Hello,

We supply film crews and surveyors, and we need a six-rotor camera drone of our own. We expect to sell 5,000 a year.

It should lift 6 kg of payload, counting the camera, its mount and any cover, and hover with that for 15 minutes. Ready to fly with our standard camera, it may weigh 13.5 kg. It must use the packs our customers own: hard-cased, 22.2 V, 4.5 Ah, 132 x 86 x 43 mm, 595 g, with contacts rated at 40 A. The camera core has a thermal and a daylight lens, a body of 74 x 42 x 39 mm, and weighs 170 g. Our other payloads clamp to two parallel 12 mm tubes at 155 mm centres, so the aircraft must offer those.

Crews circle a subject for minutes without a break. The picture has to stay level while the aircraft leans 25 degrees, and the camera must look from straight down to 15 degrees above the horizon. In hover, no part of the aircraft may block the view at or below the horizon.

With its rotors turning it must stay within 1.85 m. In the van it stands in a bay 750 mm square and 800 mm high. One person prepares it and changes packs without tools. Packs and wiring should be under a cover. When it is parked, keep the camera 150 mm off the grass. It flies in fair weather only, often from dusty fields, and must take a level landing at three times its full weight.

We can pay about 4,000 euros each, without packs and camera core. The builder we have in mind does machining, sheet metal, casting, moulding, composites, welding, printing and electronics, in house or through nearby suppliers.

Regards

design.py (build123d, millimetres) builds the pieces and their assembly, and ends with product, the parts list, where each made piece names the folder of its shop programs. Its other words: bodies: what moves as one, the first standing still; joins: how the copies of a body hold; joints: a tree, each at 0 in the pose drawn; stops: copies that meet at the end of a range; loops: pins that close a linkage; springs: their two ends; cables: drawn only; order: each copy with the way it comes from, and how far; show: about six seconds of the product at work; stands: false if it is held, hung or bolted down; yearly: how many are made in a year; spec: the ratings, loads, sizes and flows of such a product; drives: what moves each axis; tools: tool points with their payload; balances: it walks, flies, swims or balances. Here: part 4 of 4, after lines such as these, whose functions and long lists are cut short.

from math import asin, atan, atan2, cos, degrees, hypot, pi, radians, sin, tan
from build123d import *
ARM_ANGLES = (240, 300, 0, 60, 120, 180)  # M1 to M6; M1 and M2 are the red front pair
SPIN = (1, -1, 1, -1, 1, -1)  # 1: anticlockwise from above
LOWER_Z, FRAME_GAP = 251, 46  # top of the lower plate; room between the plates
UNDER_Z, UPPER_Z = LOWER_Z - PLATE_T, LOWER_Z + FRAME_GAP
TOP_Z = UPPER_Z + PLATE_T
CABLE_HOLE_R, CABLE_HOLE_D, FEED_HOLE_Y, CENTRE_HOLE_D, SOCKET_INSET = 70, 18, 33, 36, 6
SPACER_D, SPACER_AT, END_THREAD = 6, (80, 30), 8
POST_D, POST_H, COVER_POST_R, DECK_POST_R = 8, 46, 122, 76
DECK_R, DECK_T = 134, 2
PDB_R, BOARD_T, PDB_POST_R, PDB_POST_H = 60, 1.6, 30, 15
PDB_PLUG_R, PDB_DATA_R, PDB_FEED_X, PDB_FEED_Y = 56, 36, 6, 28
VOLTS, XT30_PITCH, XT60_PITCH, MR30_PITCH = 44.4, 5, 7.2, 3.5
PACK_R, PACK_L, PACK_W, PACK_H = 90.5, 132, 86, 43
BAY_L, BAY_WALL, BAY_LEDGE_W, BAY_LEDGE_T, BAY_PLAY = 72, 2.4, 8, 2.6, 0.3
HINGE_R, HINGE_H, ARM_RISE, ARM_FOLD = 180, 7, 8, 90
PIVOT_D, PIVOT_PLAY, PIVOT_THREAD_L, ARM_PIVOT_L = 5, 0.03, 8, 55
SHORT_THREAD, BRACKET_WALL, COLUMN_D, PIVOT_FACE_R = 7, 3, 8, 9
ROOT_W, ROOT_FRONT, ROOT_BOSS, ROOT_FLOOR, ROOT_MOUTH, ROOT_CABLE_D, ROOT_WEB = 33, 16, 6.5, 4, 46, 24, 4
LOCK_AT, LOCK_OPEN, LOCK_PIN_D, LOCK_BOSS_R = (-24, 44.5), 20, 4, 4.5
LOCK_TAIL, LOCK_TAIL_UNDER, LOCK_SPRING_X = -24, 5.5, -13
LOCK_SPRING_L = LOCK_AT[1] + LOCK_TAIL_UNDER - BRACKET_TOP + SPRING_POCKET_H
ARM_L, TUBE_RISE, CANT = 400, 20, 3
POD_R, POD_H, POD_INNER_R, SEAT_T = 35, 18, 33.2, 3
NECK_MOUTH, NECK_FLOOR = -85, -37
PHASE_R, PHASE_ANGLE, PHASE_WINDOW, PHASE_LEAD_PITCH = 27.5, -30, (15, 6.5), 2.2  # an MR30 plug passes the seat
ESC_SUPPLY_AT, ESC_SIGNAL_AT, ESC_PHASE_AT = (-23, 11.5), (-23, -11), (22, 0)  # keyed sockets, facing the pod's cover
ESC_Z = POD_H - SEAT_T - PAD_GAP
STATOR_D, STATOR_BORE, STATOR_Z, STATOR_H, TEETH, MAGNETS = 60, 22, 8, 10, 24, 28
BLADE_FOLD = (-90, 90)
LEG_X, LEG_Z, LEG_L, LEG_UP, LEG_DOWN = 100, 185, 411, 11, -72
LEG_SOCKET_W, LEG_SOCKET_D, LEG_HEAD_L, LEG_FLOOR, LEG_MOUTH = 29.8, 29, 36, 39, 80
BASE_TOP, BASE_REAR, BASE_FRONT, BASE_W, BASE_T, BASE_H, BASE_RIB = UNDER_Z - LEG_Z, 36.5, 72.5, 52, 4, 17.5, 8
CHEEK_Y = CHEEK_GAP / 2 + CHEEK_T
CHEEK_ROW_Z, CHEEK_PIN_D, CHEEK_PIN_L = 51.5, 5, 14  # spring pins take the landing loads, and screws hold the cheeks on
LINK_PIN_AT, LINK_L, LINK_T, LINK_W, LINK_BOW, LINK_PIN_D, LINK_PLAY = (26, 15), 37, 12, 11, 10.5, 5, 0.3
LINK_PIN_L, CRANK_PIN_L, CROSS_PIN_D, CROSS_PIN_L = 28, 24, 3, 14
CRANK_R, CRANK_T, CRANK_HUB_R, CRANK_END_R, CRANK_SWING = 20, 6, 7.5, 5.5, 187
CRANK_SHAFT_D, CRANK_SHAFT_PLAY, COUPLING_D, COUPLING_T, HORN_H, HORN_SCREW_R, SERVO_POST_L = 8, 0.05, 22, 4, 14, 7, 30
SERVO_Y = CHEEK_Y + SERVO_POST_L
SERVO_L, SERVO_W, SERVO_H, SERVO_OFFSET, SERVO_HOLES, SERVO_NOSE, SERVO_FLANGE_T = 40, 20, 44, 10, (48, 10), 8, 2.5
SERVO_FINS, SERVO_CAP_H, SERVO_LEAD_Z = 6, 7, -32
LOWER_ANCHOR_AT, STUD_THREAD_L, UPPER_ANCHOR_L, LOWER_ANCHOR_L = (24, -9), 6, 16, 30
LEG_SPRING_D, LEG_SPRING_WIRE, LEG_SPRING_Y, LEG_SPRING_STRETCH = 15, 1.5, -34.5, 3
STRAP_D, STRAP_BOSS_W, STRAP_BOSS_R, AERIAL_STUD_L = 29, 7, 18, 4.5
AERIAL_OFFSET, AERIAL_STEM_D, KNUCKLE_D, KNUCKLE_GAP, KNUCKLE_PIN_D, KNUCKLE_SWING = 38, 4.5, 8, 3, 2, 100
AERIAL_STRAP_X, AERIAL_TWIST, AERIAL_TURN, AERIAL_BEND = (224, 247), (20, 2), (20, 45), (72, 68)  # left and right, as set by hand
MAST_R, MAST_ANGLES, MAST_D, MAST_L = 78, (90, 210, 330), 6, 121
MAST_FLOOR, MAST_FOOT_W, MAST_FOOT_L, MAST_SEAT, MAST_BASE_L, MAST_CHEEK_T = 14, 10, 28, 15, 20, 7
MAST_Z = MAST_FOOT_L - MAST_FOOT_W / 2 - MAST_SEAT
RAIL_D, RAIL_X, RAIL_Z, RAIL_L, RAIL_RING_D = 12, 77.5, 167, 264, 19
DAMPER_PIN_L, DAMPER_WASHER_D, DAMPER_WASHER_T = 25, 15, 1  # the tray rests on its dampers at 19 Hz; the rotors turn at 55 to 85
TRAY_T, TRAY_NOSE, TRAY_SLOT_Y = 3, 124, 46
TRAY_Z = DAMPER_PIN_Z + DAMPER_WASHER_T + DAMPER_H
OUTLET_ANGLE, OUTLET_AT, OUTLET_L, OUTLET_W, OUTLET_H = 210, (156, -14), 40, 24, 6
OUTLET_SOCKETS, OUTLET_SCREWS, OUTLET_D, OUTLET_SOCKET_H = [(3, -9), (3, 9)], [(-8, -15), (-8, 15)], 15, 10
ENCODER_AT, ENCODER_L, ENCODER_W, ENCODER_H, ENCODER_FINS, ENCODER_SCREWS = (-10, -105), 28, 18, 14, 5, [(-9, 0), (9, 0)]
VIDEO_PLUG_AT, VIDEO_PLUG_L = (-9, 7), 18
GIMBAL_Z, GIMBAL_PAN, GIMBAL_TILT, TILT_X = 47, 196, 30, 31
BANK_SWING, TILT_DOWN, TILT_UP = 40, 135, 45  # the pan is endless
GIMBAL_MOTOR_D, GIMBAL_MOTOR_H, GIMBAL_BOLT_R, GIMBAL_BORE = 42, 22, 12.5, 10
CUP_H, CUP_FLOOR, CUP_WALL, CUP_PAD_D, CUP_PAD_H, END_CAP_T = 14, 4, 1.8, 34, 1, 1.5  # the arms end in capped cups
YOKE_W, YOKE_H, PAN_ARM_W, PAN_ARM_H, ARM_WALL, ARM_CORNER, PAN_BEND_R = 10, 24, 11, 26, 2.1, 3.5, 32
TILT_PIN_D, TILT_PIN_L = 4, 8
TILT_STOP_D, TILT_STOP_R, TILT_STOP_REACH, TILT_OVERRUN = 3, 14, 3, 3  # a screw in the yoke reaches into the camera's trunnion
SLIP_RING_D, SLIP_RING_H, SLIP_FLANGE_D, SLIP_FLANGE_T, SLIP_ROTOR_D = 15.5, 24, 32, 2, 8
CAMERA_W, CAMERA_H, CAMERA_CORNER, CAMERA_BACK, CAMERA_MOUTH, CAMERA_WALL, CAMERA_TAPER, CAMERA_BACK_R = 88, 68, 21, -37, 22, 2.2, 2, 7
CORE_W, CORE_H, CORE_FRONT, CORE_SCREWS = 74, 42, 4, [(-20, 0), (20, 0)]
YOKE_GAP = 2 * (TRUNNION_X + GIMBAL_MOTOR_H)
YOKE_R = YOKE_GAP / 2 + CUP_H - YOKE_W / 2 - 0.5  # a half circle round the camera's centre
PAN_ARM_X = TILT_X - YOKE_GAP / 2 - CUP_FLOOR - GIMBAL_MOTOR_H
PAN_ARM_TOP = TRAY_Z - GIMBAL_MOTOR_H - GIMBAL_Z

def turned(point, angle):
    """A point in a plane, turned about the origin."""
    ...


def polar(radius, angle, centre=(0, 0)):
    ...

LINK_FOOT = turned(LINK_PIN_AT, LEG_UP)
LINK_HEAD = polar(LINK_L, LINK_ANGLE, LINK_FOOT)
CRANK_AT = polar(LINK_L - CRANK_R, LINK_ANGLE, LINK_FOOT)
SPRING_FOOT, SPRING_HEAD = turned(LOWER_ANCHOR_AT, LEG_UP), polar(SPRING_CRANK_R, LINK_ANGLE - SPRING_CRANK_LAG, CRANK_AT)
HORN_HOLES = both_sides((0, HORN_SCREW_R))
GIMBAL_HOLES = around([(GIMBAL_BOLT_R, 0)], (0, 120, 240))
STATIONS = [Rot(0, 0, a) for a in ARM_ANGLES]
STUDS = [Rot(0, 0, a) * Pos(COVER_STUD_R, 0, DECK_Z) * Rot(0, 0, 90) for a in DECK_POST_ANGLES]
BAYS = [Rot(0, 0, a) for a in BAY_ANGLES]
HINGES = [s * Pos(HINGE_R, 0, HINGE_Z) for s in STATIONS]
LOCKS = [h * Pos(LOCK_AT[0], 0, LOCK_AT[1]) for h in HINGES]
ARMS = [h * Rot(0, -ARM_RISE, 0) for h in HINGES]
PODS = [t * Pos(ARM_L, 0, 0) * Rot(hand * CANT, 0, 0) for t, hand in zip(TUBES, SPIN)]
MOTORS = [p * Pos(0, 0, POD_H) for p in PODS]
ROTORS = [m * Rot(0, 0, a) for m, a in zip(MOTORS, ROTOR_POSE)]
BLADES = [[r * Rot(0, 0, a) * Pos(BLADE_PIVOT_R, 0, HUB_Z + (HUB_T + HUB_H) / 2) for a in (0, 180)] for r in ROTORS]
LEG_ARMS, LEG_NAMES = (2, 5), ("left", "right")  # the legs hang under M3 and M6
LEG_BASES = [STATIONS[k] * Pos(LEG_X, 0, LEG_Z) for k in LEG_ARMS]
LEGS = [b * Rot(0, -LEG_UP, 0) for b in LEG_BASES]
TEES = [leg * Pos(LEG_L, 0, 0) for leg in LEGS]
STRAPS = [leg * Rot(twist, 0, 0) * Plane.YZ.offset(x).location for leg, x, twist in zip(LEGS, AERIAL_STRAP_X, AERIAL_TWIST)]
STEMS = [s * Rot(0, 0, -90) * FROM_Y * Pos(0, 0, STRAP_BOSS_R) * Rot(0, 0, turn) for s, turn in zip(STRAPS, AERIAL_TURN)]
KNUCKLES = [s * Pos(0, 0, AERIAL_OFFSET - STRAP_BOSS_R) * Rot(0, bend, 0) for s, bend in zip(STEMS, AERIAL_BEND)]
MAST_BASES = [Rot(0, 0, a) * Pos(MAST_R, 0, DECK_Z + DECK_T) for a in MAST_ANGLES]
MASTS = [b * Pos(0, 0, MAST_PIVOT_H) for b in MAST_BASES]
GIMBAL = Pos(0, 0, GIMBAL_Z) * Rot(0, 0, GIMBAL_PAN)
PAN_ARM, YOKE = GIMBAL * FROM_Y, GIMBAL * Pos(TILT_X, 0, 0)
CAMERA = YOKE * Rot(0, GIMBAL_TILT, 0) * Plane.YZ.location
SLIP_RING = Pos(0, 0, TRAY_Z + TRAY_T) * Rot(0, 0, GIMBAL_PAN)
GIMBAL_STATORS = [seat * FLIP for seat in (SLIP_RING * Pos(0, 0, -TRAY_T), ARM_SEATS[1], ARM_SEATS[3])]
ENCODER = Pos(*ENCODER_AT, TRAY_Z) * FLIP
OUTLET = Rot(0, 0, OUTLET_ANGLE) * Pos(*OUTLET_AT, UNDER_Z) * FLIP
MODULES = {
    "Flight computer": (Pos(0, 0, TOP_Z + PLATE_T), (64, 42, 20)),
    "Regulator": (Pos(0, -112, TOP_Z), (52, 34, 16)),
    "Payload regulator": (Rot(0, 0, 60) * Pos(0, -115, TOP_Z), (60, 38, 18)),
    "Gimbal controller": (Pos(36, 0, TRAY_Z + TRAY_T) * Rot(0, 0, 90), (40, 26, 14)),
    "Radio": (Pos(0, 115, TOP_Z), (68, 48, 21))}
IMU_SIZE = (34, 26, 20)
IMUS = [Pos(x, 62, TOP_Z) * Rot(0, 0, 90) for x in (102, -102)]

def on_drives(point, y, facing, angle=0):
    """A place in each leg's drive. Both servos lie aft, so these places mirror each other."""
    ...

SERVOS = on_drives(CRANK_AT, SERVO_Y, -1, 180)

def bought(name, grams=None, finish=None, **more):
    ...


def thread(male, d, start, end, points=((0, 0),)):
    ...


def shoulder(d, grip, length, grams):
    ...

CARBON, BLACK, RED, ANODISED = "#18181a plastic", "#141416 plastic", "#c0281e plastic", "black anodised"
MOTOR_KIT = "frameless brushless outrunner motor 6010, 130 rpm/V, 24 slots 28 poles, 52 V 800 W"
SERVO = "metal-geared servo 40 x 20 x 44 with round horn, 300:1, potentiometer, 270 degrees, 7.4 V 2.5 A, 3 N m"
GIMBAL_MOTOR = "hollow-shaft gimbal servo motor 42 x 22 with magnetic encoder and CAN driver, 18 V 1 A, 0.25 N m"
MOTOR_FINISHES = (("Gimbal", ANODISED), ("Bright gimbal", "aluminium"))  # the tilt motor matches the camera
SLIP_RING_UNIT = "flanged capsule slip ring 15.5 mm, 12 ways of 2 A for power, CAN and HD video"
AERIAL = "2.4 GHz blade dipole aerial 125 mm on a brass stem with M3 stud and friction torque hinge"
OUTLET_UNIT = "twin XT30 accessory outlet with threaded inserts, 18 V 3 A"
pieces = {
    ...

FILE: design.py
    "Idler outer ring": bought("BEARING 624"),
    "Idler inner ring": bought("BEARING 624"),
    "Wave washer": bought("bearing preload wave washer 6.1 x 8.8, free height 0.9", 0.1, "stainless steel"),
    "Shaft spacer": bought("steel spacer ring 6 x 8 x 2", 0.35, "stainless steel"),
    "Shaft shim": bought("steel shim washer 6.1 x 8.8 x 0.5", 0.12, "stainless steel"),
    "Tilt pin": shoulder(TILT_PIN_D, TILT_PIN_L, STUD_THREAD_L, 2),
    "Upper spring anchor": shoulder(PIVOT_D, UPPER_ANCHOR_L, STUD_THREAD_L, 4.6),
    "Lower spring anchor": shoulder(PIVOT_D, LOWER_ANCHOR_L, STUD_THREAD_L, 6.8),
    "Tray screw": shoulder(PIVOT_D, DAMPER_PIN_L, STUD_THREAD_L, 6),
    "Damper washer": bought("stainless wide washer 5.3 x 15 x 1", 1.2, "stainless steel"),  # wider than the tray's hole: the tray cannot drop
    "Arm pivot": shoulder(PIVOT_D, ARM_PIVOT_L, PIVOT_THREAD_L, 11),
    "Leg pivot": shoulder(PIVOT_D, 2 * CHEEK_Y, PIVOT_THREAD_L, 8.5),
    **{name: bought(f"hardened stainless dowel pin ISO 8734 {LINK_PIN_D} x {length}", grams, "stainless steel")
       for name, length, grams in (("Crank pin", CRANK_PIN_L, 3.7), ("Link pin", LINK_PIN_L, 4.3), ("Crank stop", round(2 * CHEEK_Y), 6.1))},
    **{name: bought("stainless spring pin ISO 8752 3 x 14", 0.5, "stainless steel") for name in ("Cross pin", "Outer cross pin")},

    "Cheek pin": bought(f"stainless spring pin ISO 8752 {CHEEK_PIN_D} x {CHEEK_PIN_L}", 1.3, "stainless steel"),
    "T-joint pin": bought("stainless spring pin ISO 8752 4 x 32", 2, "stainless steel"),
    "Servo post": bought("aluminium hexagon spacer M3 x 30, male and female", 2.1, ANODISED,
                         threads=thread(True, 3, 0, -STUD_THREAD_L) + thread(False, 3, SERVO_POST_L, SERVO_POST_L - END_THREAD)),
    "Cover screw": bought("captive quarter-turn wing stud 6 mm, stainless", 7, "stainless steel"),
    "Stud retainer": bought("nylon push-on retaining washer 6 x 10 x 1.5", 0.1, BLACK, material="PA6"),
    "Stud receptacle": bought("bond-on stainless spring cam with detent for a quarter-turn stud 6 mm", 3.5, "stainless steel"),
    "Mast screw": bought("knurled thumb screw DIN 464 M4x16, aluminium", 3.2, "#c0281e paint", threads=thread(True, 4, 0, -16)),
    "Skid screw": bought("knurled thumb screw DIN 464 M4x16, aluminium", 3.2, "#c0281e paint", threads=thread(True, 4, 0, -16)),
    "Board post": bought("nylon hexagon spacer M3 x 15, tapped through", 0.35, BLACK, material="PA6",
                         threads=thread(False, 3, 0, PDB_POST_H)),
    **{name: bought("rubber grommet 13 x 18 x 2.5", 1.4, "black rubber", material="rubber EPDM")
       for name in ("Lower grommet", "Upper grommet")},
    "Outlet cable bush": bought("nylon push-in cable bush 8 x 10, 3 long", 0.17, BLACK, material="PA6"),
    **{name: bought("nylon push-in cable bush 8 x 10, 4 long", 0.2, BLACK, material="PA6") for name in ("Pan arm cable bush", "Yoke cable bush")},
    "Neck cable bush": bought("silicone insulating sleeve 12 x 14, 11 long", 0.5, "black rubber", material="silicone"),
    "Phase cable bush": bought("slit oval silicone grommet for a slot 15 x 6.5", 0.35, "black rubber", material="silicone"),
    "Tie saddle": bought("nylon screw-on saddle for cable ties, 15 x 10, M4", 0.7, BLACK, material="PA6"),
    "Cable tie": bought("nylon cable tie 2.5 x 100", 0.25, BLACK, material="PA6", flexible=True),
    "Damper": bought("hollow silicone gimbal damping ball 20 x 16, 4 N a mm, 2 kg", 2.7, "black rubber", material="silicone"),
    "Stator": bought(MOTOR_KIT, 115, "copper"),
    "Magnet ring": bought(MOTOR_KIT, 52, "blackened steel"),
    "Battery": bought("hard-cased lithium-polymer battery pack 22.2 V 4.5 Ah with protection board, thermistor, switch and latch", 595,
                      "#26262a plastic", material="PC-ABS V0"),
    "Pack connector": bought("panel blade connector for smart battery, 2 power and 4 data contacts, 60 V 40 A", 9, BLACK),
    "Flight computer": bought("flight computer with inertial unit and barometer, 8 motor and 2 servo outputs, CAN, 7.4 V 5 W", 66,
                              "dark grey paint"),
    "Inertial unit": bought("inertial measuring unit, CAN, 7.4 V 1 W", 40, "dark grey paint"),
    "Regulator": bought("step-down regulator module, 55 V in, 18 V 3 A and 7.4 V 8 A out", 45, "dark grey paint"),
    "Payload regulator": bought("step-down regulator module, 55 V in, 18 V out at 5 A and 3 A, each with its own current limit", 70,
                                "dark grey paint"),
    "Gimbal controller": bought("three-axis gimbal controller, CAN, with video pass-through, 18 V 2 W", 25, "dark grey paint"),
    "Radio": bought("2.4 GHz control, telemetry and video radio with Ethernet, 18 V 8 W", 70, "dark grey paint"),
    "Video transmitter": bought("video encoder that streams by Ethernet, 18 V 4 W", 18, "aluminium",
                                threads=thread(False, 3, 0, SHORT_THREAD, ENCODER_SCREWS)),
    "Accessory outlet": bought(OUTLET_UNIT, 7, BLACK, threads=thread(False, 3, 0, OUTLET_H - 1, OUTLET_SCREWS)),
    "Outlet shroud": bought(OUTLET_UNIT, 2.5, "#d8d0a0 plastic"),
    "Satellite receiver": bought("satellite receiver with compass, CAN, 7.4 V 0.7 W", 45, BLACK),
    **{name: bought(AERIAL, 4, "#c4c9ce plastic") for name in ("Left aerial", "Right aerial")},
    "Aerial stem": bought(AERIAL, 5, "brass", threads=thread(True, 3, 0, -AERIAL_STUD_L)),
    "Leg servo": bought(SERVO, 68, "aluminium"),
    "Servo horn": bought(SERVO, 5, "aluminium", threads=thread(False, 3, 14, 10, HORN_HOLES)),
    **{f"{name} stator": bought(GIMBAL_MOTOR, 55, finish, threads=thread(False, 3, 0, 6, GIMBAL_HOLES)) for name, finish in MOTOR_FINISHES},
    **{f"{name} rotor": bought(GIMBAL_MOTOR, 35, finish, threads=thread(False, 3, GIMBAL_MOTOR_H, GIMBAL_MOTOR_H - 6, GIMBAL_HOLES))
       for name, finish in MOTOR_FINISHES},
    "Slip ring": bought(SLIP_RING_UNIT, 9, BLACK),
    "Slip ring rotor": bought(SLIP_RING_UNIT, 4, BLACK),
    "Camera": bought("thermal and daylight camera core with lenses and inertial sensor, CAN, 18 V 10 W", 170, "black anodised",
                     threads=thread(False, 4, CAMERA_BACK + CAMERA_WALL, CAMERA_BACK + CAMERA_WALL + END_THREAD, CORE_SCREWS)),
}


# ---- The product: bodies, joints and order of assembly

WORLD = Pos()
X, Y, Z = Vector(1, 0, 0), Vector(0, 1, 0), Vector(0, 0, 1)
bodies = {"frame": []}
joins, joints, stops, loops, springs, drives, cables = [], [], [], [], [], [], []


def ids(name, count, group=0):
    """The names of one group of copies."""
    return [f"{name}-{group * count + i + 1}" for i in range(count)]


def nth(k, *names):
    """Copy k, counted from 0, of each of these pieces."""
    return [f"{name}-{k + 1}" for name in names]


def point(place, x=0, y=0, z=0):
    return [round(v, 4) for v in (place * Pos(x, y, z)).position]


def heading(place, way):
    return [round(v, 6) for v in (place * Pos(way)).position - place.position]


def hinge(name, on, moves, place, axis, **more):
    joints.append({"name": name, "type": "hinge", "on": on, "moves": moves, "at": point(place), "axis": heading(place, axis), **more})


def put(copies, way=None, travel=20, place=WORLD):
    return {"put": copies, **({"from": heading(place, way), "travel": travel} if way is not None else {})}


def unit(name, steps, way, travel, place=WORLD):
    """A group that is built aside, and the step that brings it in."""
    return [{"group": name, "steps": steps}, put(["@" + name], way, travel, place)]


arm_steps, propeller_steps, leg_steps, skid_steps, mast_steps = [], [], [], [], []
for k in range(6):
    n, hand = k + 1, "CCW" if SPIN[k] > 0 else "CW"
    arm, rotor, lock_body = f"arm {n}", f"rotor {n}", f"lock {n}"
    arm_tube_copy = f"Arm tube {hand}-{k // 2 + 1}"
    mount_copy, cover_copy = nth(k, "Front motor mount", "Front pod cover") if k < 2 else nth(k - 2, "Motor mount", "Pod cover")
    outer, inner, pins = ids("Bearing outer ring", 2, k), ids("Bearing inner ring", 2, k), ids("Tube pin", 2, k)
    blade_copies, washers = ids(f"Blade {hand}", 2, k // 2), ids("Blade washer", 2, k) + ids("Blade wave washer", 2, k)
    liners = nth(k, "Neck cable bush", "Phase cable bush")

    bodies[lock_body] = nth(k, "Arm lock")
    bodies[arm] = [arm_tube_copy, mount_copy, cover_copy, *pins, *outer, *liners, *ids("Pod screw", 2, k), *ids("Controller screw", 2, k),
                   *ids("Motor screw", 4, k),
                   *nth(k, "Arm root", "Arm sleeve", "Arm collar", "Collar screw", "Lamp lens", "Thermal pad", "Speed controller",
                        "Motor base", "Stator", "Bearing sleeve")]
    bodies[rotor] = [*inner, *washers, *ids("Hub screw", 2, k), *ids("Blade screw", 2, k),
                     *nth(k, "Motor bell", "Magnet ring", "Motor shaft", "Shaft spacer", "Wave washer", "Shaft shim", "Shaft clip",
                          "Propeller hub", "Hub strap")]
    joins += [[f"Arm root-{n}", arm_tube_copy, "glue"], [mount_copy, arm_tube_copy, "glue"], [pins[0], f"Arm root-{n}", "press"],
              [pins[1], mount_copy, "press"],
              [f"Arm sleeve-{n}", arm_tube_copy, "press"], [f"Arm collar-{n}", arm_tube_copy, "clamp"],
              [f"Lamp lens-{n}", cover_copy, "glue"],
              [*nth(k, "Lock pin", "Hinge bracket"), "press"], [*nth(k, "Stator", "Motor base"), "glue"],
              [*nth(k, "Magnet ring", "Motor bell"), "glue"],
              [*nth(k, "Motor shaft", "Motor bell"), "press"], [*nth(k, "Shaft clip", "Motor shaft"), "snap"],
              [f"Battery-{n}", "Upper plate-1", "snap"], [liners[0], mount_copy, "glue"], [liners[1], mount_copy, "press"],
              *[[ring, f"Motor base-{n}", "press"] for ring in outer]]

    hinge(lock_body, "frame", lock_body, LOCKS[k], -Y, range=[0, LOCK_OPEN])
    hinge(f"fold {n}", "frame", arm, HINGES[k], Y, range=[0, ARM_FOLD], lifted=True, holds_by=nth(k, "Arm lock", "Arm root"),
          after={lock_body: LOCK_OPEN, **{f"{name} crank": CRANK_SWING for name in LEG_NAMES}})
    hinge(rotor, arm, rotor, MOTORS[k], Z)
    for j, copy in enumerate(blade_copies):
        name = f"blade {n}{'ab'[j]}"
        bodies[name] = [copy]
        hinge(name, rotor, name, BLADES[k][j], Z * SPIN[k], range=list(BLADE_FOLD), holds_by=[washers[2 + j], copy])
    stops += [{"joint": f"fold {n}", "at": 0, "between": nth(k, "Arm root", "Hinge bracket")},
              {"joint": f"fold {n}", "at": ARM_FOLD, "between": [f"Arm root-{n}", "Lower plate-1"]},
              {"joint": lock_body, "at": 0, "between": nth(k, "Arm lock", "Hinge bracket")},
              {"joint": lock_body, "at": LOCK_OPEN, "between": [f"Arm lock-{n}", "Upper plate-1"]}]
    springs.append({"copy": f"Lock spring-{n}", "from": ["frame", point(LOCKS[k], LOCK_SPRING_X, 0, LOCK_TAIL_UNDER - LOCK_SPRING_L)],
                    "to": [lock_body, point(LOCKS[k], LOCK_SPRING_X, 0, LOCK_TAIL_UNDER)]})
    drives.append({"joint": rotor, "by": nth(k, "Stator", "Magnet ring"), "rated": 0.73, "peak": 1.2, "speed": 5100 * 6})  # 0.073 N m an ampere

    pod = PODS[k]
    bell_steps = [put(nth(k, "Motor bell")), put(nth(k, "Motor shaft"), Z, 40, pod), put(nth(k, "Magnet ring"), -Z, 30, pod),
                  put(nth(k, "Shaft spacer"), -Z, 30, pod), put(nth(k, "Wave washer"), -Z, 30, pod)]
    motor_steps = [put(nth(k, "Motor base")), put([outer[1], inner[1]], -Z, 25, pod), put(nth(k, "Bearing sleeve"), -Z, 20, pod),
                   put([outer[0], inner[0]], -Z, 10, pod),
                   put(nth(k, "Stator"), Z, 20, pod), *unit(f"bell {n}", bell_steps, Z, 30, pod), put(nth(k, "Shaft shim"), -Z, 5, pod),
                   put(nth(k, "Shaft clip"), -X, 40, ROTORS[k])]
    arm_steps += unit(f"arm {n}", [
        put([arm_tube_copy]), put(nth(k, "Arm collar"), -X, 130, ARMS[k]), put(nth(k, "Collar screw"), Y, 30, ARMS[k]),
        put(nth(k, "Arm sleeve"), -X, 120, ARMS[k]),
        put(nth(k, "Arm root"), -X, 50, ARMS[k]), put(pins[:1], Y, 40, ARMS[k]), put([mount_copy], X, 55, pod), put(pins[1:], Y, 55, pod),
        put(liners[:1], X, 15, pod), put(liners[1:], Z, 8, pod),
        *unit(f"motor {n}", motor_steps, Z, 10, pod), put(ids("Motor screw", 4, k), -Z, 45, pod), put(nth(k, "Thermal pad"), -Z, 40, pod),
        put(nth(k, "Speed controller"), -Z, 40, pod), put(ids("Controller screw", 2, k), -Z, 40, pod),
        *unit(f"pod cover {n}", [put([cover_copy]), put(nth(k, "Lamp lens"), Z, 10, pod)], -Z, 10, pod),
        put(ids("Pod screw", 2, k), -Z, 15, pod)], X, 30, HINGES[k])
    arm_steps += [put(nth(k, "Thrust washer"), -Z, 16), put(nth(k, "Pivot sleeve"), Y, 12, HINGES[k]),
                  put(nth(k, "Disc spring stack"), Y, 5, HINGES[k]),
                  put(nth(k, "Arm pivot"), Y, 65, HINGES[k]), put(nth(k, "Pivot washer"), -Y, 12, HINGES[k]),
                  put(nth(k, "Arm pivot nut"), -Y, 12, HINGES[k]),
                  put(nth(k, "Lock spring"), Z), put(nth(k, "Arm lock"), Z), put(nth(k, "Lock pin"), Y, 25, HINGES[k])]
    propeller_steps += [put(nth(k, "Propeller hub"), Z, 10, pod), put(washers[2:], Z, 10, pod), put(blade_copies, Z, 25, pod),
                        put(washers[:2], Z, 10, pod),
                        put(nth(k, "Hub strap"), Z, 10, pod), put(ids("Hub screw", 2, k) + ids("Blade screw", 2, k), Z, 25, pod)]

AERIALS = ("Left aerial-1", "Right aerial-1")
for k, name in enumerate(LEG_NAMES):
    leg, crank_body, link_body = f"{name} leg", f"{name} crank", f"{name} link"
    caps, base = ids("Skid cap", 2, k), LEG_BASES[k]
    cheeks, cranks, cross_pins = ids("Leg cheek", 2, k), ids("Crank", 2, k), ids("Cross pin", 2, k)
    bodies[leg] = [*caps, *nth(k, "Leg socket", "Socket screw", "Strut", "Strut ring", "T-joint", "T-joint pin", "Skid screw", "Skid nut",
                               "Skid", "Aerial strap", "Strap screw", "Aerial stem", "Link pin", "Lower spring anchor",
                               "Upper strut bolt", "Upper strut nut")]
    bodies[f"{name} aerial"] = [AERIALS[k]]
    bodies[crank_body] = [*ids("Horn screw", 2, k), *cranks, *cross_pins,
                          *nth(k, "Servo horn", "Crank shaft", "Crank pin", "Spring crank", "Outer cross pin", "Upper spring anchor")]
    bodies[link_body] = nth(k, "Link")
    joins += [[*nth(k, "Leg socket", "Strut"), "clamp"], [*nth(k, "T-joint", "Strut"), "clamp"], [*nth(k, "T-joint", "Skid"), "glue"],
              [*nth(k, "Strut ring", "Leg socket"), "clamp"], [*nth(k, "Outer cross pin", "Spring crank"), "press"],
              [*nth(k, "Aerial strap", "Strut"), "clamp"], [*nth(k, "T-joint pin", "T-joint"), "press"],
              *[[cap, *nth(k, "Skid"), "press"] for cap in caps],
              [*nth(k, "Link pin", "Leg socket"), "press"], *[[*nth(k, "Crank pin"), copy, "press"] for copy in cranks],
              *[[*nth(k, "Crank stop"), copy, "press"] for copy in cheeks], *[[*pair, "press"] for pair in zip(cross_pins, cranks)],
              *[[pin, copy, "press"] for j in range(2) for pin in ids("Cheek pin", 2, 2 * k + j) for copy in (cheeks[j], *nth(k, "Leg base"))]]
    hinge(crank_body, "frame", crank_body, base * Pos(CRANK_AT[0], 0, CRANK_AT[1]), -Y, range=[0, CRANK_SWING], lifted=True)
    hinge(link_body, crank_body, link_body, base * Pos(LINK_HEAD[0], 0, LINK_HEAD[1]), Y)
    hinge(leg, "frame", leg, base, Y)
    hinge(f"{name} aerial", leg, f"{name} aerial", KNUCKLES[k], Y, range=[-KNUCKLE_SWING - AERIAL_BEND[k], KNUCKLE_SWING - AERIAL_BEND[k]],
          holds_by=[*nth(k, "Aerial stem"), AERIALS[k]])
    loops.append({"between": [link_body, leg], "at": point(on_drives(LINK_FOOT, 0, 1)[k]), "axis": [0, 1, 0]})
    stops.append({"joint": crank_body, "at": CRANK_SWING, "between": [cranks[0], *nth(k, "Crank stop")]})
    springs.append({"copy": f"Leg spring-{k + 1}", "from": [leg, point(on_drives(SPRING_FOOT, LEG_SPRING_Y, 1)[k])],
                    "to": [crank_body, point(on_drives(SPRING_HEAD, LEG_SPRING_Y, 1)[k])]})
    drives.append({"joint": crank_body, "by": nth(k, "Leg servo", "Servo horn"), "rated": 1.5, "peak": 3, "speed": 60})

    linkage = [put(nth(k, "Leg socket")), put(nth(k, "Link"), Z, 30), put(nth(k, "Link pin"), Y, 32),
               put(cranks[:1], Z, 20), put(cranks[1:], Z, 20), put(nth(k, "Crank pin"), Y, 32)]
    servo_steps = [put(nth(k, "Leg servo", "Servo horn")), put(nth(k, "Crank shaft"), -Y, 10), put(ids("Horn screw", 2, k), -Y, 65)]
    drive_steps = [
        put(cheeks[:1]), put(nth(k, "Crank stop"), Y, 10), *unit(f"{name} linkage", linkage, Y, 40), put(cheeks[1:], Y, 10),
        put(ids("Leg washer", 2, k), -Z, 20), put(nth(k, "Leg pivot"), -Y, 55), put(nth(k, "Leg pivot nut"), Y, 12),
        put(ids("Servo post", 4, k), Y, 10), *unit(f"{name} servo", servo_steps, Y, 75), put(ids("Servo screw", 4, k), Y, 15),
        put(cross_pins, -X, 40, base), put(nth(k, "Spring crank"), -Y, 12), put(nth(k, "Outer cross pin"), Z, 30),
        put(nth(k, "Upper spring anchor", "Lower spring anchor"), -Y, 10),
        put(nth(k, "Leg spring"), X - Z, 50, base)]
    leg_steps += [put(nth(k, "Leg base"), -Z, 20), put(ids("Leg base screw", 4, k), -Z, 30), *unit(f"{name} drive", drive_steps, -Z, 30),
                  put(ids("Cheek pin", 2, 2 * k), -Y, 15), put(ids("Cheek pin", 2, 2 * k + 1), Y, 80),
                  put(ids("Cheek screw", 2, 2 * k), -Y, 15), put(ids("Cheek screw", 2, 2 * k + 1), Y, 65)]
    foot_steps = [put(nth(k, "T-joint")), put(nth(k, "Skid"), Y, 320), put(caps[:1], Y, 30, TEES[k]), put(caps[1:], -Y, 30, TEES[k]),
                  put(nth(k, "Skid nut"), Z, 15, TEES[k]), put(nth(k, "T-joint pin"), Z, 35, TEES[k])]
    aerial_steps = [put(nth(k, "Aerial strap")), put([*nth(k, "Aerial stem"), AERIALS[k]], Z, 10, STEMS[k])]
    skid_steps += [put(nth(k, "Strut ring"), X, 10, LEGS[k]), put(nth(k, "Strut"), X, 45, LEGS[k]),
                   put(nth(k, "Upper strut bolt"), -Y, 40, LEGS[k]), put(nth(k, "Upper strut nut"), Y, 12, LEGS[k]),
                   put(nth(k, "Socket screw"), Y, 25, LEGS[k]), *unit(f"{name} aerial", aerial_steps, X, 190, LEGS[k]),
                   put(nth(k, "Strap screw"), X, 15, STRAPS[k]), *unit(f"{name} skid", foot_steps, X, 50, LEGS[k]),
                   put(nth(k, "Skid screw"), -Z, 25, TEES[k])]

for k in range(3):
    name = f"mast {k + 1}"
    bodies[name] = nth(k, "Mast foot", "Mast", "Satellite receiver")
    joins += [[*nth(k, "Mast", "Mast foot"), "glue"], [*nth(k, "Mast", "Satellite receiver"), "glue"]]
    hinge(name, "frame", name, MASTS[k], Y, range=[0, 90], holds_by=nth(k, "Mast base", "Mast foot"))
    stops += [{"joint": name, "at": angle, "between": nth(k, "Mast foot", "Mast base")} for angle in (0, 90)]
    mast_steps += [*unit(name, [put(nth(k, "Mast foot")), put(nth(k, "Mast"), Z), put(nth(k, "Satellite receiver"), Z)], Z, 20),
                   put(nth(k, "Mast screw"), -Y, 20, MASTS[k])]

gimbal_motors = [*(nth(k, "Gimbal stator", "Gimbal rotor") for k in range(2)), nth(0, "Bright gimbal stator", "Bright gimbal rotor")]
bodies["pan"] = ["Pan arm-1", "Gimbal rotor-1", "Gimbal stator-2", "Slip ring rotor-1", *ids("Pan arm cable bush", 2), *ids("Pan arm screw", 6),
                 *ids("End cap", 2)]
bodies["bank"] = ["Yoke-1", "Gimbal rotor-2", "Bright gimbal stator-1", "Idler outer ring-1", *ids("Yoke cable bush", 2), *ids("Yoke screw", 6),
                  "Tilt stop screw-1", *ids("End cap", 2, 1)]
bodies["tilt"] = ["Camera case-1", "Camera bezel-1", "Camera-1", "Bright gimbal rotor-1", "Outlet cable bush-1", "Tilt pin-1",
                  "Idler inner ring-1", *ids("Case screw", 3), *ids("Camera screw", 2), *ids("Bezel screw", 2)]
for k, (on, name, swing) in enumerate((("frame", "pan", {}), ("pan", "bank", {"range": [-BANK_SWING, BANK_SWING]}),
                                       ("bank", "tilt", {"range": [GIMBAL_TILT - TILT_DOWN, GIMBAL_TILT + TILT_UP]}))):
    hinge(f"camera {name}", on, name, GIMBAL_STATORS[k], Z, **swing)
    drives.append({"joint": f"camera {name}", "by": gimbal_motors[k], "rated": 0.15, "peak": 0.25, "speed": 180})
stops += [{"joint": "camera tilt", "at": GIMBAL_TILT + angle, "between": ["Camera case-1", "Tilt stop screw-1"]}
          for angle in (-TILT_DOWN - TILT_OVERRUN, TILT_UP + TILT_OVERRUN)]
# The bushes grip by crush ribs, which are left out
joins += [["Slip ring rotor-1", "Pan arm cable bush-1", "press"], ["Outlet cable bush-1", "Camera case-1", "press"],
          *[[copy, f"{name}-1", "press"] for name in ("Pan arm", "Yoke") for copy in ids(f"{name} cable bush", 2)],
          *[[copy, arm, "glue"] for k, arm in enumerate(("Pan arm-1", "Yoke-1")) for copy in ids("End cap", 2, k)]]

joins += [["Flight computer-1", "Hatch-1", "glue"],
          *[[copy, "Upper plate-1", "glue"] for copy in ("Regulator-1", "Payload regulator-1", "Radio-1", *ids("Inertial unit", 2))],
          *[[copy, "Deck-1", "glue"] for copy in ids("Stud receptacle", 3)],
          *[[*nth(k, "Stud retainer", "Cover screw"), "press"] for k in range(3)],
          *[[copy, "Tray-1", "snap"] for copy in ids("Damper", 4)], *[[*nth(k, "Damper", "Tray screw"), "press"] for k in range(4)],
          ["Idler outer ring-1", "Yoke-1", "press"], ["Gimbal controller-1", "Tray-1", "glue"],
          *[[*nth(k, "Cable tie", "Tie saddle"), "tie"] for k in range(6)],
          *[[copy, f"Rail-{k + 1}", "clamp"] for k in range(2) for copy in ids("Rail hanger", 2, k) + ids("Rail clamp", 2, k)],
          *[[bar, copy, "glue"] for bar in ids("Cross bar", 2) for copy in ids("Rail", 2)]]

camera_steps = [
    put(["Camera case-1"]), put(["Outlet cable bush-1"], -X, 5, CAMERA), put(gimbal_motors[2], X, 10, CAMERA),
    put(ids("Case screw", 3), -X, 12, CAMERA), put(["Camera-1"], Z, 70, CAMERA), put(ids("Camera screw", 2), -Z, 15, CAMERA),
    put(["Camera bezel-1"], Z, 25, CAMERA), put(ids("Bezel screw", 2), Z, 25, CAMERA)]
gimbal_steps = [
    put(["Yoke-1"]), put(["Idler outer ring-1", "Idler inner ring-1"], -Y, 15, GIMBAL),
    put(["Yoke cable bush-1"], X, 5, GIMBAL), put(["Yoke cable bush-2"], Y, 15, GIMBAL),
    put(gimbal_motors[1], -X, 20, GIMBAL), put(ids("Yoke screw", 3), X, 15, GIMBAL),
    *unit("camera", camera_steps, X, 70, GIMBAL), put(ids("Yoke screw", 3, 1), Y, 20, GIMBAL), put(["Tilt pin-1"], -Y, 25, GIMBAL),
    put(["Tilt stop screw-1"], -Y, 20, GIMBAL), put(["End cap-3"], Y, 5, GIMBAL), put(["End cap-4"], -Y, 5, GIMBAL)]
tray_steps = [
    put(["Tray-1"]), put(["Video transmitter-1"], -Z), put(ids("Transmitter screw", 2), Z), put(gimbal_motors[0], -Z),
    put(["Slip ring-1", "Slip ring rotor-1"], Z, 35), put(ids("Gimbal stator screw", 3), Z, 35),
    put(["Pan arm-1"], -Z), put(ids("Pan arm screw", 3), -Z), put(["Pan arm cable bush-1"], -Z, 15), put(["Pan arm cable bush-2"], -X, 15, GIMBAL),
    put(["End cap-1"], -Z, 5), *unit("gimbal", gimbal_steps, -Z, 70), put(ids("Pan arm screw", 3, 1), -X, 20, GIMBAL),
    put(["End cap-2"], -X, 5, GIMBAL),
    put(["Gimbal controller-1"], Z), put(ids("Damper", 4), -Z, 8), put(ids("Damper washer", 4), -Z, 5),
    put(ids("Tray screw", 4), -Z, 35), put(ids("Rail clamp", 4), Z)]
upper_steps = [
    put(["Upper plate-1"]), put(ids("Post", 9), Z), put(ids("Tie saddle", 6), -Z),
    put(ids("Post screw", 3) + ids("Saddle screw", 6), -Z), {"put": ids("Cable tie", 6), "in_place": "tied"}]

order = [
    put(["Lower plate-1"]), put(ids("Lower grommet", 6), Z, 8),
    put(ids("Board post", 4), Z), put(ids("Board post screw", 4), -Z), put(["Distribution board-1"], Z), put(ids("Board screw", 4), Z),
    put(ids("Rail hanger", 4), -Z), put(ids("Hanger screw", 8), Z), put(ids("Spacer", 15), Z), put(ids("Lower spacer screw", 15), -Z),
    put(ids("Battery bay", 6), Z, 50), put(ids("Bay screw", 12), -Z), put(ids("Pack connector", 6), Z),
    put(["Accessory outlet-1", *ids("Outlet shroud", 2)], -Z), put(ids("Outlet screw", 2), Z, 55),
    put(ids("Hinge bracket", 6), Z, 60), put(ids("Lower bracket screw", 16), -Z), *leg_steps,
    *unit("upper plate", upper_steps, Z, 30),
    put(ids("Upper bracket screw", 24) + ids("Upper spacer screw", 12), Z, 60),
    *arm_steps,  # each arm is plugged into the distribution board through the open hatchway
    *unit("hatch", [put(["Hatch-1"]), put(ids("Upper grommet", 8), Z, 8)], Z, 55), put(ids("Hatch screw", 3), Z, 60),
    put(["Flight computer-1", "Regulator-1", "Payload regulator-1", "Radio-1", *ids("Inertial unit", 2)], Z, 50), *skid_steps,
    *unit("payload", tray_steps, -Z, 50), put(ids("Rail", 2), Y, 220), put(["Cross bar-1"], Y), put(["Cross bar-2"], -Y),
    *[put(ids("Rail screw", 2, k) + ids("Rail screw", 2, k + 2), way, 14) for k, way in enumerate((X, -X))],
    *unit("deck", [put(["Deck-1"]), put(ids("Mast base", 3), Z), put(ids("Mast base screw", 6), -Z),
                   put(ids("Stud receptacle", 3), -Z)], Z, 20),
    put(ids("Deck screw", 9), Z), *mast_steps,
    *[put(nth(k, "Battery"), X, 90, BAYS[k]) for k in range(6)],
    put(ids("Stud retainer", 3), Z, 5), put(["Cover-1"], Z, 280),  # at their first fitting the studs are pushed through their retainers
    *[{**put(nth(k, "Cover screw"), Z), "turn": {"at": point(STUDS[k]), "axis": [0, 0, 1], "angle": 90}} for k in range(3)],
    *propeller_steps]


# ---- The product: cables
# 44.4 V, 108 A peak: three strings of two packs, each with its own switch and protection, joined on the distribution board.
#   Each speed controller takes 18 A peak through its own 25 A fuse and two 16 AWG leads with an XT30 plug at each end, and trips at 24 A
#   or when hot. Its motor has three leads on an MR30 plug, and no brake or encoder.
#   Throttle, return signal and ground run from the flight computer through each arm.
# 18 V, 3 A, from the regulator behind a 5 A fuse: the radio alone, 0.45 A.
# 7.4 V, 8 A, from the regulator: flight computer and, through it, both leg servos, the inertial units and the satellite receivers, 6.3 A.
# 18 V, 5 A, from the payload regulator behind a 7 A fuse: gimbal controller and, through it, video transmitter, three motors
#   and camera, 3.9 A. 18 V, 3 A, from that regulator's second output: the accessory outlet.
# Commands go from the radio to the flight computer, and on by CAN to the gimbal controller. One lead feeds the pan motor; the harness takes
#   power, CAN and video through the slip ring (2.6 A on two ways for each pole), the arms' channels and the hollow roll and tilt motors
#   (each with its driver and encoder) to the camera and the inertial sensor in it.
# Video comes back by that harness, passes the gimbal controller to the video transmitter, and goes by Ethernet to the radio and its aerials.
# A sheathed cable with several cores is drawn as one line, and the plugs on the leads are left out
# There is no stop button: the sticks disarm the motors, and a controller stops when its throttle signal is lost.

def run(body, place, *corners):
    return [(body, Vector(point(place, *c))) for c in corners]


def cable(d, colour, corners):
    """A cable along straight runs, with each corner rounded."""
    ways = [(b - a).normalized() for (_, a), (_, b) in zip(corners, corners[1:])]
    lengths = [(b - a).length for (_, a), (_, b) in zip(corners, corners[1:])]
    need = [0, *(tan(radians(a.get_angle(b)) / 2) + 0.01 for a, b in zip(ways, ways[1:])), 0]
    through = [[corners[0][0], corners[0][1], ways[0]]]
    for i, (body, corner) in enumerate(corners[1:-1], 1):
        reach = min(5 * d, 0.98 * need[i] * min(lengths[i - 1] / (need[i - 1] + need[i]), lengths[i] / (need[i] + need[i + 1])))
        through += [[body, corner - ways[i - 1] * reach, ways[i - 1]], [body, corner + ways[i] * reach, ways[i]]]
    through.append([corners[-1][0], corners[-1][1], ways[-1]])
    cables.append({"d": d, "finish": f"{colour} rubber",
                   "through": [[body, [round(v, 2) for v in p], [round(v, 4) for v in way]] for body, p, way in through]})


def socket(name, x, row, place=None):
    """Up from a socket in the top of a module to the level at which the leads cross under the deck."""
    place, (_, width, height) = (place, IMU_SIZE) if place else MODULES[name]
    y = row * (width / 2 - SOCKET_INSET)
    return run("frame", place, (x, y, height - 1), (x, y, LEAD_H))


def riser(place, x, y, z):
    """Down from that level, through the plates."""
    return run("frame", place, (x, y, TOP_Z + LEAD_H), (x, y, z))


LEAD_H, PDB_TOP, ESC_FACE = 34, LOWER_Z + PDB_POST_H + BOARD_T, ESC_Z - BOARD_T
LOOP_Z = 2 - POD_H  # in each pod the leads hang in loops, so that their plugs can be drawn
for k in range(6):
    arm = f"arm {k + 1}"
    throttle = socket("Flight computer", 26 * cos(radians(ARM_ANGLES[k])), 1 if 0 < ARM_ANGLES[k] <= 180 else -1)
    throttle += riser(STATIONS[k], CABLE_HOLE_R + 3, 0, LOWER_Z + 22)
    (inlet_x, inlet_y), half = ESC_SUPPLY_AT, XT30_PITCH / 2
    for d, colour, y, z, pad_at in ((2.5, "red", -1.5, 3.5, (inlet_x, inlet_y - half)), (2.5, "black", 1.5, 3.5, (inlet_x, inlet_y + half)),
                                    (2, "black", -4, 3.5, ESC_SIGNAL_AT)):
        power = d > 2
        if power:
            start = run("frame", STATIONS[k], (PDB_PLUG_R, y * XT30_PITCH / 3, PDB_TOP + d / 2), (104, y, PDB_TOP + d / 2))
        else:
            start = throttle + run("frame", STATIONS[k], (104, 0, LOWER_Z + 22))
        slack = [(ROOT_MOUTH + 26 * i, y, TUBE_RISE - 8.5 * (-1) ** i) for i in range(10)]  # folding draws 20 mm of it out of the tube
        cable(d, colour, start + run("frame", HINGES[k], (-58, y, 32), (-36, y, 4))
              + run(arm, ARMS[k], (-16, y, TUBE_RISE - 6), *slack)
              + run(arm, PODS[k], (NECK_MOUTH, y, z), (-23, y, z), (-18, y, LOOP_Z + 7), (0, pad_at[1] / 2, LOOP_Z + 7),
                    (0, pad_at[1] * 2, LOOP_Z), (*pad_at, LOOP_Z), (*pad_at, ESC_FACE)))
    for i in (-1, 0, 1):
        lead, pin = turned((PHASE_R, i * PHASE_LEAD_PITCH), PHASE_ANGLE), (ESC_PHASE_AT[0], ESC_PHASE_AT[1] + i * MR30_PITCH)
        cable(2, "black", run(arm, PODS[k], (*pin, ESC_FACE), (*pin, LOOP_Z + 2 * i), (*lead, LOOP_Z + 2 * i), (*lead, POD_H + STATOR_Z - 2.3)))
    rear = PACK_R - BAY_PLAY - BAY_WALL - 6
    for colour, y in (("red", -XT60_PITCH / 2), ("black", XT60_PITCH / 2)):
        cable(3.2, colour, run("frame", BAYS[k], (rear, y, UPPER_Z - 6), (rear - 13, y, UPPER_Z - 6), (rear - 13, y, PDB_TOP + 1.6),
                               (PDB_PLUG_R, y, PDB_TOP + 1.6)))
    cable(1.5, "white", run("frame", BAYS[k], (rear, 0, UPPER_Z - 5), (PDB_DATA_R, 0, UPPER_Z - 5), (PDB_DATA_R, 0, PDB_TOP)))

for name, way in (("Regulator", -1), ("Payload regulator", 1)):
    for colour, pole in (("red", 1), ("black", -1)):
        pin = way * PDB_FEED_X + pole * XT30_PITCH / 2
        cable(2, colour, socket(name, 14 + 1.25 * pole, 1) + riser(WORLD, 2.5 * way + 1.25 * pole, -FEED_HOLE_Y, UPPER_Z - 4)
              + run("frame", WORLD, (pin, -PDB_FEED_Y, PDB_TOP + 14), (pin, -PDB_FEED_Y, PDB_TOP)))
cable(2, "black", socket("Flight computer", 3, -1) + riser(WORLD, 0, PDB_FEED_Y, PDB_TOP))  # bus voltage and pack data
cable(2.5, "black", socket("Regulator", -14, 1) + socket("Flight computer", -8, -1)[::-1])
cable(2, "black", socket("Regulator", 20, 1) + socket("Radio", 20, -1)[::-1])
cable(2, "black", socket("Radio", -8, -1) + socket("Flight computer", -8, 1)[::-1])
for place, x in zip(IMUS, (20, -20)):
    cable(2, "black", socket("Inertial unit", 8, 1, place) + socket("Flight computer", x, 1)[::-1])
for k, (x, row) in enumerate(((6, 1), (-22, -1), (20, -1))):
    start = socket("Flight computer", x, row) + run("frame", MAST_BASES[k], (-MAST_BASE_L, 0, LEAD_H - POST_H - DECK_T),
                                                    (-MAST_BASE_L, 0, 10), (-MAST_BASE_L - 12, 0, 36))
    cable(2, "black", start + run(f"mast {k + 1}", MASTS[k], (-5, 0, 45), (-5, 0, MAST_L - 30), (-10, 0, MAST_L - 10),
                                  (-10, 0, MAST_Z + MAST_L - 4)))
for k, name in enumerate(LEG_NAMES):
    way = 1 - 2 * k
    gland = -SERVO_OFFSET - SERVO_L / 2 - 3
    for colour, core in (("brown", -1.3), ("red", 0), ("orange", 1.3)):  # return, supply and signal
        loop = run("frame", SERVOS[k], (gland - 12, core, -8), (gland - 12, core, SERVO_LEAD_Z), (gland, core, SERVO_LEAD_Z))
        cable(1.2, colour, socket("Flight computer", (17 - core) * way, 1) + riser(WORLD, way * CABLE_HOLE_R, 4 + core, UNDER_Z - 10)
              + run("frame", WORLD, *[(way * x, SERVO_Y + core, UNDER_Z - 10) for x in (LEG_X, LEG_X + BASE_FRONT - 10)]) + loop)
    feed = (socket("Radio", 27 * way, -1) + riser(WORLD, way * CABLE_HOLE_R, -5, LEG_Z + 8) + run("frame", LEG_BASES[k], (-14, way * 33, 4))
            + run(f"{name} leg", LEGS[k], (22, way * 33, 4), (60, way * 22, -14), (LEG_MOUTH + 14, 0, -19), (LEG_MOUTH + 60, -17, -8)))
    cable(1.8, "grey", feed + run(f"{name} leg", STRAPS[k], (10 - AERIAL_OFFSET, 0, -36), (5.5 - AERIAL_OFFSET, 0, -KNUCKLE_D / 2)))

cable(2.5, "black", socket("Payload regulator", 22, 1) + riser(STATIONS[0], CABLE_HOLE_R - 2, -4.5, UNDER_Z - 12)
      + run("frame", OUTLET, (-30, 0, OUTLET_H / 2), (-OUTLET_W / 2, 0, OUTLET_H / 2)))

# Power and CAN to the gimbal controller; video from it to the transmitter, and from there in a slack loop to the radio
for d, source, y, x in ((2.5, socket("Payload regulator", -14, 1), 4.5, -6), (2, socket("Flight computer", 25, -1), 0, -12)):
    cable(d, "black", source + riser(STATIONS[1], CABLE_HOLE_R - 2, y, RAIL_Z + 30) + socket("Gimbal controller", x, -1)[::-1])
cable(2.5, "black", socket("Gimbal controller", -12, 1) + run("frame", WORLD, (0, -TRAY_SLOT_Y, RAIL_Z), (0, -TRAY_SLOT_Y, TRAY_Z - 9))
      + run("frame", ENCODER, *[(VIDEO_PLUG_AT[0], -ENCODER_W / 2 - VIDEO_PLUG_L - out, VIDEO_PLUG_AT[1]) for out in (14, 0)]))
cable(2.5, "white", socket("Radio", 10, -1) + riser(STATIONS[1], CABLE_HOLE_R - 2, -4.5, UNDER_Z - 20)
      + run("frame", WORLD, (95, -54, 228), (115, -71, 202), (145, -70, 198), (152, -30, 126), (112, -26, 126), (113, -105, 133))
      + run("frame", ENCODER, (ENCODER_L / 2 - 1, 0, VIDEO_PLUG_AT[1] - 1)))

# The gimbal's harness of micro-coaxial cores ends on each side of the slip ring, and then goes from driver to driver;
# each has a socket on both sides of its motor's bore
HARNESS_D, HARNESS_DEPTH = 1.6, CUP_H - 4.5
bore_wall, arm_top, arm_back = (GIMBAL_BORE - HARNESS_D) / 2, PAN_ARM_TOP - HARNESS_DEPTH, PAN_ARM_X - HARNESS_DEPTH
inlets, outlets = ([run(body, place, *way) for body, place in zip(("pan", "bank"), GIMBAL_STATORS[1:])]
                   for way in ([(bore_wall, 0, 6)], [(-bore_wall, 0, 9)]))
cable(2.2, "black", socket("Gimbal controller", 12, 1) + run("frame", WORLD, (0, TRAY_SLOT_Y, RAIL_Z), (0, TRAY_SLOT_Y, TRAY_Z - 5),
                                                             (0, GIMBAL_MOTOR_D / 2, TRAY_Z - 4)))
cable(HARNESS_D, "black", socket("Gimbal controller", 0, 1) + run("frame", SLIP_RING, (0, 0, LEAD_H), (0, 0, SLIP_RING_H)))
cable(HARNESS_D, "black", run("pan", SLIP_RING, (0, 0, 0))
      + run("pan", PAN_ARM, (0, arm_top, 0), *[polar(PAN_BEND_R, a, (arm_back + PAN_BEND_R, arm_top - PAN_BEND_R)) for a in range(90, 181, 15)],
            (arm_back, 0, 0)) + inlets[0])
cable(HARNESS_D, "black", outlets[0]
      + run("bank", YOKE, (7 - YOKE_GAP / 2, 0, 0), (7 - YOKE_GAP / 2, 20, YOKE_H - 4), (*polar(YOKE_R, 152), YOKE_H - 4),
            *[polar(YOKE_R, a) for a in range(140, 89, -10)]) + inlets[1])
cable(HARNESS_D, "black", outlets[1] + run("tilt", CAMERA, (CORE_W / 2, 0, 0)))


def flying(turn, **more):
    return {**{f"rotor {k + 1}": hand * turn for k, hand in enumerate(SPIN)},
            **{name.replace("_", " "): value for name, value in more.items()}}


product = {
    "name": "Hexacopter camera drone",
    "yearly": 5000,  # a series-built airframe for film crews and surveyors
    "pieces": pieces, "bodies": bodies, "joins": joins, "joints": joints, "stops": stops, "loops": loops, "springs": springs,
    "drives": drives, "cables": cables, "order": order,
    "tools": [{"on": "Tray-1", "at": [0, 0, TRAY_Z], "payload_kg": 6}],  # the airframe's rating; cover and gimbal count toward it
    "balances": True,
    "stands": False,
    "show": [{"move": flying(1080, left_crank=CRANK_SWING, right_crank=CRANK_SWING, camera_tilt=GIMBAL_TILT + TILT_UP, camera_bank=-20),
              "seconds": 3, "steady": True},
             {"move": flying(2160, left_crank=0, right_crank=0, camera_pan=-270, camera_bank=20, camera_tilt=GIMBAL_TILT),
              "seconds": 3, "steady": True},
             {"move": flying(2520, camera_pan=-400, camera_bank=0, camera_tilt=GIMBAL_TILT - 90), "seconds": 1, "steady": True}],
    "spec": {"grams": 12600,  # 11 kg with packs and leads; the cover's and the camera gimbal's 1.6 kg are an estimate
             "volts": VOLTS,
             "loads": [{"on": "Front motor mount-1", "newtons": 50, "way": [0, 0, 1], "at": point(MOTORS[0])}]},  # one rotor's full thrust
}
